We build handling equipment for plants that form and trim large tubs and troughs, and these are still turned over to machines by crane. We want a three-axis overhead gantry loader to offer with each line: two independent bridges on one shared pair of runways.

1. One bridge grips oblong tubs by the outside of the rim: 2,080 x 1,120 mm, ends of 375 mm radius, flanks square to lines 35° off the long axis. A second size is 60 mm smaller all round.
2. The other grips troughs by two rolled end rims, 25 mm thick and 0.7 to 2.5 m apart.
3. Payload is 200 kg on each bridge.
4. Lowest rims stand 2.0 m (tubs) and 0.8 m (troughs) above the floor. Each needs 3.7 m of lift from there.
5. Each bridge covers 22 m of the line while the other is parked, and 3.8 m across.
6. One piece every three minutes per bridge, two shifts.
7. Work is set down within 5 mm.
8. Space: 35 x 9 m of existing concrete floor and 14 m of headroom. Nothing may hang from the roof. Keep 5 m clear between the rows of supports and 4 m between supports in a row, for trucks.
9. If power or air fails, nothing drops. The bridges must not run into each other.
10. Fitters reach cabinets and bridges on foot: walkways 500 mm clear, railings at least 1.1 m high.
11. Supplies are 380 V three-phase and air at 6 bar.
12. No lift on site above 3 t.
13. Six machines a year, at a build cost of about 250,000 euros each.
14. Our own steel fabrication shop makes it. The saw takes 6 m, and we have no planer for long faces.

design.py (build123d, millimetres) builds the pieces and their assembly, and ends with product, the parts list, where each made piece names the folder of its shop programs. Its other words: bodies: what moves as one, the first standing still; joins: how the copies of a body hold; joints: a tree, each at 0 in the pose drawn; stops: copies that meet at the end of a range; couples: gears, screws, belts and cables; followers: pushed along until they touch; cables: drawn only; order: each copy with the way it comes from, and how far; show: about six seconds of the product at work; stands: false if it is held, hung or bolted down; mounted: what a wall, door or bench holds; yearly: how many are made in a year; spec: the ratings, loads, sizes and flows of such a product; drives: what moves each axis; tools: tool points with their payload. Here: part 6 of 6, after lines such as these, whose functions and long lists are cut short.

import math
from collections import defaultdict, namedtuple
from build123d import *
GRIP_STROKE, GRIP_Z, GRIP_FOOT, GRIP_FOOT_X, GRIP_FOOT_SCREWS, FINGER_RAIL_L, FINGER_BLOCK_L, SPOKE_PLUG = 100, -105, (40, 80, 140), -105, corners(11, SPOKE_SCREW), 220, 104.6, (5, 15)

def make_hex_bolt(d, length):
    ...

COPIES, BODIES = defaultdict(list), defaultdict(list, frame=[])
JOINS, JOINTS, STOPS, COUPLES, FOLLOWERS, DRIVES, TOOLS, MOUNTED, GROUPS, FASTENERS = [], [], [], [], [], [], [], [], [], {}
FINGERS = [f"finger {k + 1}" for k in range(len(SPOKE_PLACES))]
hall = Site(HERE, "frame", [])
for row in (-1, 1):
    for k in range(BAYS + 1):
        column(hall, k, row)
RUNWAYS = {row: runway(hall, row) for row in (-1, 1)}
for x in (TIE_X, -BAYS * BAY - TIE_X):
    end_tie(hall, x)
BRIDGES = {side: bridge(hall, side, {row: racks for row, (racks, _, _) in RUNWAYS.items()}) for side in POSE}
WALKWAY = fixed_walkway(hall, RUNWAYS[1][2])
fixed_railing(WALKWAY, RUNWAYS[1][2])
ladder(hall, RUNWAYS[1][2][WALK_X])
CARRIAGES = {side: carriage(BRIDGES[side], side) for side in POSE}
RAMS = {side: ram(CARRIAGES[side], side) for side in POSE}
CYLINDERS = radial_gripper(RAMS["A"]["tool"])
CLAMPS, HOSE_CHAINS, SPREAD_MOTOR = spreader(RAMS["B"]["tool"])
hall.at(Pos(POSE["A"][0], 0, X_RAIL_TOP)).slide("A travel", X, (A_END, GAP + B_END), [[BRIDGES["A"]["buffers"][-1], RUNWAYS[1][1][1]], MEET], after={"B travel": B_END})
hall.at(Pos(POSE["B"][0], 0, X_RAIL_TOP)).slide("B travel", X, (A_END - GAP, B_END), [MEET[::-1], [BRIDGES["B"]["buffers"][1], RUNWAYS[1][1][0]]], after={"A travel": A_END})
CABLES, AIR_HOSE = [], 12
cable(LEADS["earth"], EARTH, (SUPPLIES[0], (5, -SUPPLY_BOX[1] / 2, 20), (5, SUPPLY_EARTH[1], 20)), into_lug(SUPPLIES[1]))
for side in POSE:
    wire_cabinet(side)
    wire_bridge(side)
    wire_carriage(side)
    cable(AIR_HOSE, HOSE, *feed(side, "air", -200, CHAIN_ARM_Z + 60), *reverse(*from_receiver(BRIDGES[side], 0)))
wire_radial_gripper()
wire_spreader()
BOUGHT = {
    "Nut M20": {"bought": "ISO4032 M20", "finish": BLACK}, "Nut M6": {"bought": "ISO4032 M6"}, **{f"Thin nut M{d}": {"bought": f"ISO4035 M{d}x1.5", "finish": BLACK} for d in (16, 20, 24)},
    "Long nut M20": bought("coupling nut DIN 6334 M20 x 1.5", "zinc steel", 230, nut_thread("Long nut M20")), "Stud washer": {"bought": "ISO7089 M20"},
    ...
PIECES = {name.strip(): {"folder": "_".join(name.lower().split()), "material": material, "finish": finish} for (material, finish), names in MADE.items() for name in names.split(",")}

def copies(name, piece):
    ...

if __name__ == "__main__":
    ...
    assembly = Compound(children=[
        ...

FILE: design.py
        *copies("Hex bolt M20x130", make_hex_bolt(20, 130)),  # Hex bolt M20x130
        *copies("Hex bolt M24x75", make_hex_bolt(24, 75)),  # Hex bolt M24x75
    ])

product = {
    "name": "Three-axis overhead gantry loader",
    "yearly": 6,
    "pieces": {**PIECES, **BOUGHT},
    "bodies": dict(BODIES),
    "joins": JOINS,
    "joints": JOINTS,  # the ranges run from buffer to buffer; in work the controller stops short of the limit switches
    "stops": STOPS,
    "couples": COUPLES,
    "followers": FOLLOWERS,
    "drives": DRIVES,  # each X axis has two motors, kept in step by the controller, and so two entries
    "tools": TOOLS,
    # Supply rails, for each bridge:
    #   380 V three-phase, 25 A: the supply box (63 A inlet, a 32 A breaker for each bridge), X chain (4 x 6 mm2), breaker, two contactors in series, then from drive to drive.
    #   DC link, 540 to 750 V: common to all drives. The Z drive's chopper feeds the resistor on the roof: 17 kW against 15 kW of all axes braking at once, 2 kW against 1.7 kW of the ram sinking.
    #   Earth: a lug on the supply column; in each cabinet a terminal with wires to the drives, the mounting plate, the door and the bridge; to each motor in its cable.
    #   24 V, 10 A: the power supply, fed from the breaker; it serves the drives' logic, safety relay, fan, sensors, pump and valves, and through both contactors the brake board (6.3 A fuse).
    #   Air, 6 bar: supply box, X chain, receiver, Y and Z chains, the ram's bore, the gripper's valves, and a pilot check valve on each cylinder.
    # Drivers, inputs and their cables:
    #   Two X motors and the Y motor (6 A, 18 A peak): a 2 kW drive each; 14 mm hybrid cable with power, earth, brake and encoder cores.
    #   Z motor (10 A, limited to 8 A): the 3 kW drive; 16 mm hybrid cable through the Y chain.
    #   Spread motor (B only, 2 A, 6 A peak): the 400 W drive, which also switches its brake; 10 mm hybrid cable through the Y and Z chains.
    #   Brakes (24 V, 0.9 A; Z 1.3 A): four channels of the brake board, each switched by its drive's brake output, and led out in the hybrid cable.
    #   Encoders: absolute, each on its own drive, in the hybrid cable.
    #   X limit switch: an input of the far X drive. Receiver's pressure switch: an input of the Z drive. A 6 mm cable each.
    #   Y limit switches, Z proximity switches and oil pump: the sensor box, whose 10 mm trunk goes to the Y drive's inputs and output.
    #   Valve terminal (A) and clamp valves (B): on the Z drive's bus; a cable through the Y and Z chains. Each cylinder's position sensor has a 4 mm lead to an input there.
    #   A ram lifts only with air pressure, and with all its cylinders either at the work's rim or open.
    #   Fan: straight from the 24 V supply.
    # Stop circuit, two channels throughout:
    #   One loop runs through the button on the supply box, the fence's gates and the buttons on both cabinet doors, and is read by the safety relays of both bridges.
    #   It has a 10 mm cable of its own in each X chain. The range sensor on A (6 mm cable) trips A's relay, which opens the loop.
    #   A relay commands a quick stop at once; 0.5 s later it drops safe torque off and each contactor by an output of its own, and with them the brakes.
    #   It reads the contactors' mirror contacts, and starts again only on the supply box's reset button.
    "cables": CABLES,
    "order": hall.steps,
    "show": [
        {"move": {"A lift": -600, "B lift": -700, "spread": -450}, "seconds": 1},
        {"move": {**{name: GRIP_STROKE / 2 for name in FINGERS}, "clamp 1": 30, "clamp 2": 30}, "seconds": 0.5},
        {"move": {"A lift": 700, "B lift": 600}, "seconds": 1.5},
        {"move": {"A travel": -1200, "A traverse": 1200, "B travel": -900, "B traverse": -1000}, "seconds": 1.5},
        {"move": {"A lift": 0, "B lift": 0}, "seconds": 1},
        {"move": {**{name: 0 for name in FINGERS}, "clamp 1": 0, "clamp 2": 0}, "seconds": 0.5},
    ],
    "stands": False,
    "mounted": MOUNTED,
    "spec": {"volts": 380, "grams": 33_200_000},
}
